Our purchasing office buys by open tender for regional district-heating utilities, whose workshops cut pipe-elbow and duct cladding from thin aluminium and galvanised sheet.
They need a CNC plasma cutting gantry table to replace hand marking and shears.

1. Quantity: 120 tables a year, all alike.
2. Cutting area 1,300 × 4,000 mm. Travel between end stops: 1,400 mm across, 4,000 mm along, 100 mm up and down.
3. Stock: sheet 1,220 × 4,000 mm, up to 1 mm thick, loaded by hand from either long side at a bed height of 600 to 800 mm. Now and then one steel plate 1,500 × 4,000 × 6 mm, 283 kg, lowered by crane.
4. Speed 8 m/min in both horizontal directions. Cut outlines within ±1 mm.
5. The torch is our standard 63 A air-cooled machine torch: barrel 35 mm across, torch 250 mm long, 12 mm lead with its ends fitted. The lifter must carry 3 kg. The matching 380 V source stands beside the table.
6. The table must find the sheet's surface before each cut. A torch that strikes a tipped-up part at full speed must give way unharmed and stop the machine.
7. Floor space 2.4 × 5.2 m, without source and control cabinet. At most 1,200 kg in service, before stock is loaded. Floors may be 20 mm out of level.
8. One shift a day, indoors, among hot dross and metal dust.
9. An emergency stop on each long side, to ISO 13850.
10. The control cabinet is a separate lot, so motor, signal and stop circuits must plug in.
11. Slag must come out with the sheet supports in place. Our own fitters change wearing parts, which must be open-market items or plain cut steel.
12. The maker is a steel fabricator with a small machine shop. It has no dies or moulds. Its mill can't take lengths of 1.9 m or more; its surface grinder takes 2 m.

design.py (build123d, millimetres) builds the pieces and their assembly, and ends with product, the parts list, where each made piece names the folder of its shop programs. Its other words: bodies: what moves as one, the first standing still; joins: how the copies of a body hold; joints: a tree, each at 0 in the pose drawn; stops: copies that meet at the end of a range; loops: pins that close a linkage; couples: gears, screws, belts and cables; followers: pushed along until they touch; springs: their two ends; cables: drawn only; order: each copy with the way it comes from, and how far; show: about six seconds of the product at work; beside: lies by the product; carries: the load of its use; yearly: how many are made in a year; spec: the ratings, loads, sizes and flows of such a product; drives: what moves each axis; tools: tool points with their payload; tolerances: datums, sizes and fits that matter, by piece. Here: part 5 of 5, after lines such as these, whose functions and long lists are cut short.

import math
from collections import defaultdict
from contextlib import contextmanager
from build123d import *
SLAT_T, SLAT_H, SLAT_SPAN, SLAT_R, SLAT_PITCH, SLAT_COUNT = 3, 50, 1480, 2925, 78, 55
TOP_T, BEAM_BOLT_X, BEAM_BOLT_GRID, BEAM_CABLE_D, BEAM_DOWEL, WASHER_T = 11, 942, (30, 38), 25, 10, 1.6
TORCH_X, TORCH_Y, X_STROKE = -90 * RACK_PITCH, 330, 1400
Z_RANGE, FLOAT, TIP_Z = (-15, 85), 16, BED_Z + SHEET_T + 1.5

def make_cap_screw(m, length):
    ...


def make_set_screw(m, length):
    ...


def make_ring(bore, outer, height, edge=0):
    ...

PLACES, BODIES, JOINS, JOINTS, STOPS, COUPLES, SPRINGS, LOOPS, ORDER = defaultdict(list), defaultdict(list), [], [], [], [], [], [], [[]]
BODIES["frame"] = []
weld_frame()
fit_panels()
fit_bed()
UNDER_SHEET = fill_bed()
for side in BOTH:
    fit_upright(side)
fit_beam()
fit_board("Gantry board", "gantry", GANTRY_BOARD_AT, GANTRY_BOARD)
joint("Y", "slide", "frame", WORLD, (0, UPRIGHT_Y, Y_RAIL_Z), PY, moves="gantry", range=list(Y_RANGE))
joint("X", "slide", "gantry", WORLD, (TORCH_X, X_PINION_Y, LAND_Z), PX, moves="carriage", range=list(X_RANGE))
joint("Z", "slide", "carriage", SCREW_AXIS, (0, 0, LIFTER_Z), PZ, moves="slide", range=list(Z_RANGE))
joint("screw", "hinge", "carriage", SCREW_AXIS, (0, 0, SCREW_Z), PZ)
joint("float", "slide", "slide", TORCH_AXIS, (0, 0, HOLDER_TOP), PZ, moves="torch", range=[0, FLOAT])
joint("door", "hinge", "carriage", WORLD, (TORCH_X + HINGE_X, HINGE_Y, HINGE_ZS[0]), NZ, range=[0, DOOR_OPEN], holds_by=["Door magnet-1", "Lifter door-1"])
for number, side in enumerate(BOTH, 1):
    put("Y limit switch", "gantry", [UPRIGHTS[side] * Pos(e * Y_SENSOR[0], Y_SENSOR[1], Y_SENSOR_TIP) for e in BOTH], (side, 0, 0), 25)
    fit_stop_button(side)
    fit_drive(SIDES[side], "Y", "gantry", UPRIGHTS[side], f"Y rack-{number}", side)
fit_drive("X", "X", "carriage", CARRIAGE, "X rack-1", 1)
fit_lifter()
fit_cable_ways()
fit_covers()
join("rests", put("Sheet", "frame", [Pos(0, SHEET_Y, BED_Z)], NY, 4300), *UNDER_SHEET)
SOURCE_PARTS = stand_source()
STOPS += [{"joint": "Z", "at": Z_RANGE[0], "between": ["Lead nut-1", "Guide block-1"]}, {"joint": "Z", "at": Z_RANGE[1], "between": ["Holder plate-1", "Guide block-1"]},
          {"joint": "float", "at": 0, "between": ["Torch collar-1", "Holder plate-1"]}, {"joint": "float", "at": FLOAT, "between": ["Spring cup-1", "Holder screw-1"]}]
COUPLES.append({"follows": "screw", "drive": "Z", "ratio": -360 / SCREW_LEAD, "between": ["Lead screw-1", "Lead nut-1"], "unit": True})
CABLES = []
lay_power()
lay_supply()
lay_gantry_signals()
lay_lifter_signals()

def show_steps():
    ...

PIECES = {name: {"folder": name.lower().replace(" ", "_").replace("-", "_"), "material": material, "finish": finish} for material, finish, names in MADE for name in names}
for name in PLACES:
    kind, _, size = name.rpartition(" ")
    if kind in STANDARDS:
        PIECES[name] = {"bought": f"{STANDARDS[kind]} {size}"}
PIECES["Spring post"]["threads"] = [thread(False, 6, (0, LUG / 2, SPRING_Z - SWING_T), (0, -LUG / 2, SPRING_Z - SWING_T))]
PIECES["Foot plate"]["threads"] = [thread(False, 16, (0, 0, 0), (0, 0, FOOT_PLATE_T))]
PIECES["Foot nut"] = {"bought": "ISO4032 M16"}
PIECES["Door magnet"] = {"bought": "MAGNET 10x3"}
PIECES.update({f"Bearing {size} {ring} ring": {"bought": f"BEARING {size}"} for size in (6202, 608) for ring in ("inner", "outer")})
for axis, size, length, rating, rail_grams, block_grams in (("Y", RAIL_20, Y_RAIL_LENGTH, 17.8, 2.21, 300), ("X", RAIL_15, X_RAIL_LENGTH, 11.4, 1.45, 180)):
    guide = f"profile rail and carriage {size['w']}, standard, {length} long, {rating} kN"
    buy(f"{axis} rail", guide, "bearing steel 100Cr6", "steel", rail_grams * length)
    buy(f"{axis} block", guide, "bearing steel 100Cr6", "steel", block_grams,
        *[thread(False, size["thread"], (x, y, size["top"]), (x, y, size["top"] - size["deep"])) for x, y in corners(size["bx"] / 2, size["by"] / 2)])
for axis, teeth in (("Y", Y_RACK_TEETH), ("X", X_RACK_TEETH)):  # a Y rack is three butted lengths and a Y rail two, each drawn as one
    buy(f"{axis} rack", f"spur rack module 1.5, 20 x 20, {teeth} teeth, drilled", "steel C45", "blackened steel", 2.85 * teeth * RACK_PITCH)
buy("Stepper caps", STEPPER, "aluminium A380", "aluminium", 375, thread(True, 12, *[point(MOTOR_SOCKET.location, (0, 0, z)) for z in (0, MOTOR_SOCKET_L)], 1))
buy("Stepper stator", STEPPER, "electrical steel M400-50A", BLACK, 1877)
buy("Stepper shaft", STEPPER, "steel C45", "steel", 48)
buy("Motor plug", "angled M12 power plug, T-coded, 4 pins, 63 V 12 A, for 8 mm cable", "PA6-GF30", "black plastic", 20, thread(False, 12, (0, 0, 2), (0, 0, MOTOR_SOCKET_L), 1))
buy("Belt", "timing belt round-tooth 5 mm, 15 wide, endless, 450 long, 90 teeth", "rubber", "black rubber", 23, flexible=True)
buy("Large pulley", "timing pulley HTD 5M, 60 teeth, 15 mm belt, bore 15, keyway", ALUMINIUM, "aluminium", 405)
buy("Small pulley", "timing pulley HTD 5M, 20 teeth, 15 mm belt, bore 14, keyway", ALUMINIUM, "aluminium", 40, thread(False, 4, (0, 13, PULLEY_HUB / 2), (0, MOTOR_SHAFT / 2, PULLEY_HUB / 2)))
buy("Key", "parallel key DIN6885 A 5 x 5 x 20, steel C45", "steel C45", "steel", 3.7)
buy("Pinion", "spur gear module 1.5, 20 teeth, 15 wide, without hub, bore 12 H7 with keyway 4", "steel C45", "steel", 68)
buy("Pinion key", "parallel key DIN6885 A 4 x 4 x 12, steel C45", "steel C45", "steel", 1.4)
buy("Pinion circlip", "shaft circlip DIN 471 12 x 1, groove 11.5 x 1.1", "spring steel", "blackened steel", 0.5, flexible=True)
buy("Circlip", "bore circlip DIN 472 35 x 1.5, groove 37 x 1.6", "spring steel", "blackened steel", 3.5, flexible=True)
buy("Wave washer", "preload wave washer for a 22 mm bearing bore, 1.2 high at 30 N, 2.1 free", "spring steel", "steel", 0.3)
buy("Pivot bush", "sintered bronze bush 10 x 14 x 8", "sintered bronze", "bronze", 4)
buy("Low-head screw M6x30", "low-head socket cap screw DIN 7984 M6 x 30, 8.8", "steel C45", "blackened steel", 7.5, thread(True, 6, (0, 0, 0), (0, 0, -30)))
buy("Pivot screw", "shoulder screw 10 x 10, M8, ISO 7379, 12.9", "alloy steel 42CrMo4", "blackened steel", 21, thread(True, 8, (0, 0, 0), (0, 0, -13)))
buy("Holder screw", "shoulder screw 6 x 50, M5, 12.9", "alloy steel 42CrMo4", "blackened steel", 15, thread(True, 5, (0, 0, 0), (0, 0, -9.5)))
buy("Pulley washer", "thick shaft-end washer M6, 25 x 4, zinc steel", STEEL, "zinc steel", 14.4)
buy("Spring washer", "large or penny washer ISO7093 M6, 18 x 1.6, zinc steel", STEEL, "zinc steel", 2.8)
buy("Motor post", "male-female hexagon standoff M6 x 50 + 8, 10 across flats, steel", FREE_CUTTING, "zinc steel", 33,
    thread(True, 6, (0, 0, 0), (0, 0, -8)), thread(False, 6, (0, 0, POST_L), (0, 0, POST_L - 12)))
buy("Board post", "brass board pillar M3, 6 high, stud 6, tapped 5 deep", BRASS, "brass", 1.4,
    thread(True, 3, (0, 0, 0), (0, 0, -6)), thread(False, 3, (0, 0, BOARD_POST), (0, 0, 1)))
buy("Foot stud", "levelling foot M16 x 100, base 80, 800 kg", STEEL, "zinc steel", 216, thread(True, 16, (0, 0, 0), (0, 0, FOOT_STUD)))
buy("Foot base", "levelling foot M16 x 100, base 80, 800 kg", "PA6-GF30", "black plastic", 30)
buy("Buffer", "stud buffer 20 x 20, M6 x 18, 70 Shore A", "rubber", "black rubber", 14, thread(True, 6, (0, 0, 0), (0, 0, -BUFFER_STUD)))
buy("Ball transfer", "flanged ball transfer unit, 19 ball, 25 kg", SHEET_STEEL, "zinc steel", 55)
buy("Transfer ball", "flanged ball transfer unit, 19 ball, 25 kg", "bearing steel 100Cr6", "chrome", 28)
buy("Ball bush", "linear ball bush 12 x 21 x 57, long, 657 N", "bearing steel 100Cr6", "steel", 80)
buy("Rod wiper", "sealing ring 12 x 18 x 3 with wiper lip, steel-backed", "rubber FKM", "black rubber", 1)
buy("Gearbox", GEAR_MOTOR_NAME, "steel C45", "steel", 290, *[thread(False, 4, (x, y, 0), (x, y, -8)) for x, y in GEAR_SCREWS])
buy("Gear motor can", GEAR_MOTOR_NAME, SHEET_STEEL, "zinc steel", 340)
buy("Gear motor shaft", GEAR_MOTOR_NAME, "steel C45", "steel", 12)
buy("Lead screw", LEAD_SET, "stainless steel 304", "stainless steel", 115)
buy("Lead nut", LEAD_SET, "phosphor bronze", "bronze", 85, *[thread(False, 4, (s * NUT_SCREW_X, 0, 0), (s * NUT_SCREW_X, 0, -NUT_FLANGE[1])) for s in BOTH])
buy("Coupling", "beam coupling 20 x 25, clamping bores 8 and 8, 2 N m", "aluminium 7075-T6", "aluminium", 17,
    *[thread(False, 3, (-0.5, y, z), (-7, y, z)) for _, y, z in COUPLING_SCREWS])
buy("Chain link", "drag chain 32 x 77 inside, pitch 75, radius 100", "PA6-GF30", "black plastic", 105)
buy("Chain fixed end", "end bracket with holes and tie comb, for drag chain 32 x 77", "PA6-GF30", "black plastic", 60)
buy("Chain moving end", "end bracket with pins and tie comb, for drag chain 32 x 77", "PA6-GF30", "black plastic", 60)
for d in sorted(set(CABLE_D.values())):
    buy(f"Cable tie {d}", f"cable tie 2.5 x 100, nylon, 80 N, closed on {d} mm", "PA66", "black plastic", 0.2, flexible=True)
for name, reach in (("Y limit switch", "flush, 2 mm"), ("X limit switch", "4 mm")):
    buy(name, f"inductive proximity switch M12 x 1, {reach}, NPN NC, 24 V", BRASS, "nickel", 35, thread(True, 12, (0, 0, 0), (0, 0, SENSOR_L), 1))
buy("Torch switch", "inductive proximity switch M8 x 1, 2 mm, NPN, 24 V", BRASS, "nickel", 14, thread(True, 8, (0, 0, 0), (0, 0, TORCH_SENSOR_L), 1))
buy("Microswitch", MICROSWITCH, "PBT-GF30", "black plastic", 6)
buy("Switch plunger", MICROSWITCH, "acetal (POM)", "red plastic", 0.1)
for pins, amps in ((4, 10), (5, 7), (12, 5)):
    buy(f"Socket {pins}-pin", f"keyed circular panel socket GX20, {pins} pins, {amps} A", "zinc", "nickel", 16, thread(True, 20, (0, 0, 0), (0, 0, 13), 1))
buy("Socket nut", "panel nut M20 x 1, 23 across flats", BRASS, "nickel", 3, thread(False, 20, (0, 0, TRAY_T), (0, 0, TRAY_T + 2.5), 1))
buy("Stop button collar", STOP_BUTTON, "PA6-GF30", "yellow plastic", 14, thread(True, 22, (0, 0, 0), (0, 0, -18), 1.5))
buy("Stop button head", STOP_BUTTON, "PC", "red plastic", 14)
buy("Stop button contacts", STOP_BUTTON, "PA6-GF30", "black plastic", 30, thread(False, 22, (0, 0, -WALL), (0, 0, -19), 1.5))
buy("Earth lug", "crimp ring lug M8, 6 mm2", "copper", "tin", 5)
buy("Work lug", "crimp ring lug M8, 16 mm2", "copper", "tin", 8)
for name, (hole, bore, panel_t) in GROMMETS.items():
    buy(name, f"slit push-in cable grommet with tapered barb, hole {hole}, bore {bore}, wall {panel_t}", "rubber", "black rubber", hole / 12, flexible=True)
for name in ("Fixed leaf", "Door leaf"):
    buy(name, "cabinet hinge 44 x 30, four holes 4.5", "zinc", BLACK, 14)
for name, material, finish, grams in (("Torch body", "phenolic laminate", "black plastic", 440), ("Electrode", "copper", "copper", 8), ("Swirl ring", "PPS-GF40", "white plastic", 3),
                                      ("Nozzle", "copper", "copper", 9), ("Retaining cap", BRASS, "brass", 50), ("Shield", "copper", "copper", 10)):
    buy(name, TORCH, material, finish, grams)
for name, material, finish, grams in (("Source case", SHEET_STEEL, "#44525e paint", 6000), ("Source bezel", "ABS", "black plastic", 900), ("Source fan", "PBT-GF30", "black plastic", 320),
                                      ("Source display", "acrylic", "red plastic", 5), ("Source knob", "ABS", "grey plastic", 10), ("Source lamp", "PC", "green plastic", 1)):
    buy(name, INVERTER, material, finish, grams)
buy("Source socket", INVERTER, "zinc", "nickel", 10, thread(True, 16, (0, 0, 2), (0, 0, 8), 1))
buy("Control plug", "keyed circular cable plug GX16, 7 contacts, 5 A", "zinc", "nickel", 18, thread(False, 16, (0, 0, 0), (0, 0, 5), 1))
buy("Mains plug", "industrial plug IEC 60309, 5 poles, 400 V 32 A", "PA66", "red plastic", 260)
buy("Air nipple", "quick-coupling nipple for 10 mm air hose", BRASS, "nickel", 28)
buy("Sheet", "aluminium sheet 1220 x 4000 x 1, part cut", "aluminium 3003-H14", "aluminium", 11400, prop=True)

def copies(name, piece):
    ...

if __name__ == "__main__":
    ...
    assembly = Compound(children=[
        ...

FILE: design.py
        *copies("Screw M5x16", make_cap_screw(5, 16)),  # Screw M5x16
        *copies("Screw M5x20", make_cap_screw(5, 20)),  # Screw M5x20
        *copies("Screw M5x25", make_cap_screw(5, 25)),  # Screw M5x25
        *copies("Screw M5x40", make_cap_screw(5, 40)),  # Screw M5x40
        *copies("Screw M6x12", make_cap_screw(6, 12)),  # Screw M6x12
        *copies("Screw M6x16", make_cap_screw(6, 16)),  # Screw M6x16
        *copies("Screw M6x20", make_cap_screw(6, 20)),  # Screw M6x20
        *copies("Screw M6x25", make_cap_screw(6, 25)),  # Screw M6x25
        *copies("Screw M6x90", make_cap_screw(6, 90)),  # Screw M6x90
        *copies("Screw M8x12", make_cap_screw(8, 12)),  # Screw M8x12
        *copies("Screw M8x30", make_cap_screw(8, 30)),  # Screw M8x30
        *copies("Screw M8x40", make_cap_screw(8, 40)),  # Screw M8x40
        *copies("Set screw M4x6", make_set_screw(4, 6)),  # Set screw M4x6
        *copies("Washer M8", make_ring(8.4, 16, WASHER_T)),  # Washer M8
    ])

product = {
    "name": "CNC plasma cutting table 1300 x 4000",
    "yearly": 120,
    "pieces": PIECES,
    "bodies": dict(BODIES),
    "joins": JOINS,
    "joints": JOINTS,
    "stops": STOPS,
    "loops": LOOPS,
    "couples": COUPLES,
    "followers": [{"joint": name, "between": [f"Switch plunger-{k}", "Cross head-1"], "toward": -1} for k, name in enumerate(("lower switch", "upper switch"), 1)],
    "springs": SPRINGS,
    "drives": [{"joint": "Y", "by": ["Stepper stator-1", "Stepper shaft-1"], "rated": 800, "peak": 1560, "speed": 133, "brake": False},
               {"joint": "X", "by": ["Stepper stator-3", "Stepper shaft-3"], "rated": 400, "peak": 780, "speed": 133, "brake": False},
               {"joint": "Z", "by": ["Gearbox-1", "Gear motor shaft-1"], "rated": 500, "peak": 650, "speed": 21, "brake": False}],
    "tools": [{"on": "Shield-1", "at": [TORCH_X, TORCH_Y, TIP_Z], "payload_kg": 3}],
    # Supply, from the cabinet that stands apart and fuses each rail, through the five sockets of the hood:
    #   48 V, 3 chopper drivers of 5.5 A a phase: left Y, right Y and X steppers, each by a socket of its own, a 4 x 1.5 mm2 shielded cable and a 12 A plug at the motor.
    #   24 V 4 A, isolated, H-bridge of the height controller, which limits starting and reversing to 3.7 A: lifter motor (2.8 A running, 3.64 A at peak force),
    #     by trunk cable, gantry board, lifter cable, lifter board and its two limit switches; its plugs on the boards bear 10 A.
    #     A switch that trips cuts the motor and shorts it through a diode (9 A for 20 ms), which stops the slide in 0.2 mm; a second diode lets it reverse off.
    #   24 V 0.5 A, controller inputs: four Y and two X limit switches on the gantry board, two torch switches on the lifter board, by the same cables.
    #     A torch switch that opens while Z probes gives the sheet's height; at any other time it is a collision, and stops the drives and the arc.
    #   24 V stop circuit: the stop buttons of both uprights in series, two channels, on the fifth socket; with the cabinet's own button they drop the drive contactor and the arc-start relay.
    # The plasma source takes 380 V three-phase by its own plug, from a 25 A breaker, and air at 0.5 MPa by its hose. 63 A and the air go to the torch by its lead;
    #   the current returns through sheet, slats, frame and work lead. The frame's protective earth runs from a screw of its own to the source's earth stud.
    #   Its control lead, three shielded pairs, plugs into the cabinet: the arc-start relay's contact, arc-OK, and the arc voltage divided by 50,
    #   by which the height controller holds the torch over the sheet while it cuts.
    # There are no brakes or encoders; the only fan is the source's own.
    "cables": CABLES,
    "order": ORDER[0],
    "show": show_steps(),
    "tolerances": {"together": [["Lifter plate", piece] for piece in ("Guide block", "Bearing block", "Carriage plate")]},  # each is lined up and screwed on, then reamed through the plate for its dowels
    "beside": SOURCE_PARTS,
    "carries": [{"on": [f"Slat-{k + 1}" for k in range(SLAT_COUNT)], "newtons": 2780}],  # 1500 x 4000 x 6 steel
    "spec": {"grams": 910000, "size": [2170, 4640, None]},
}
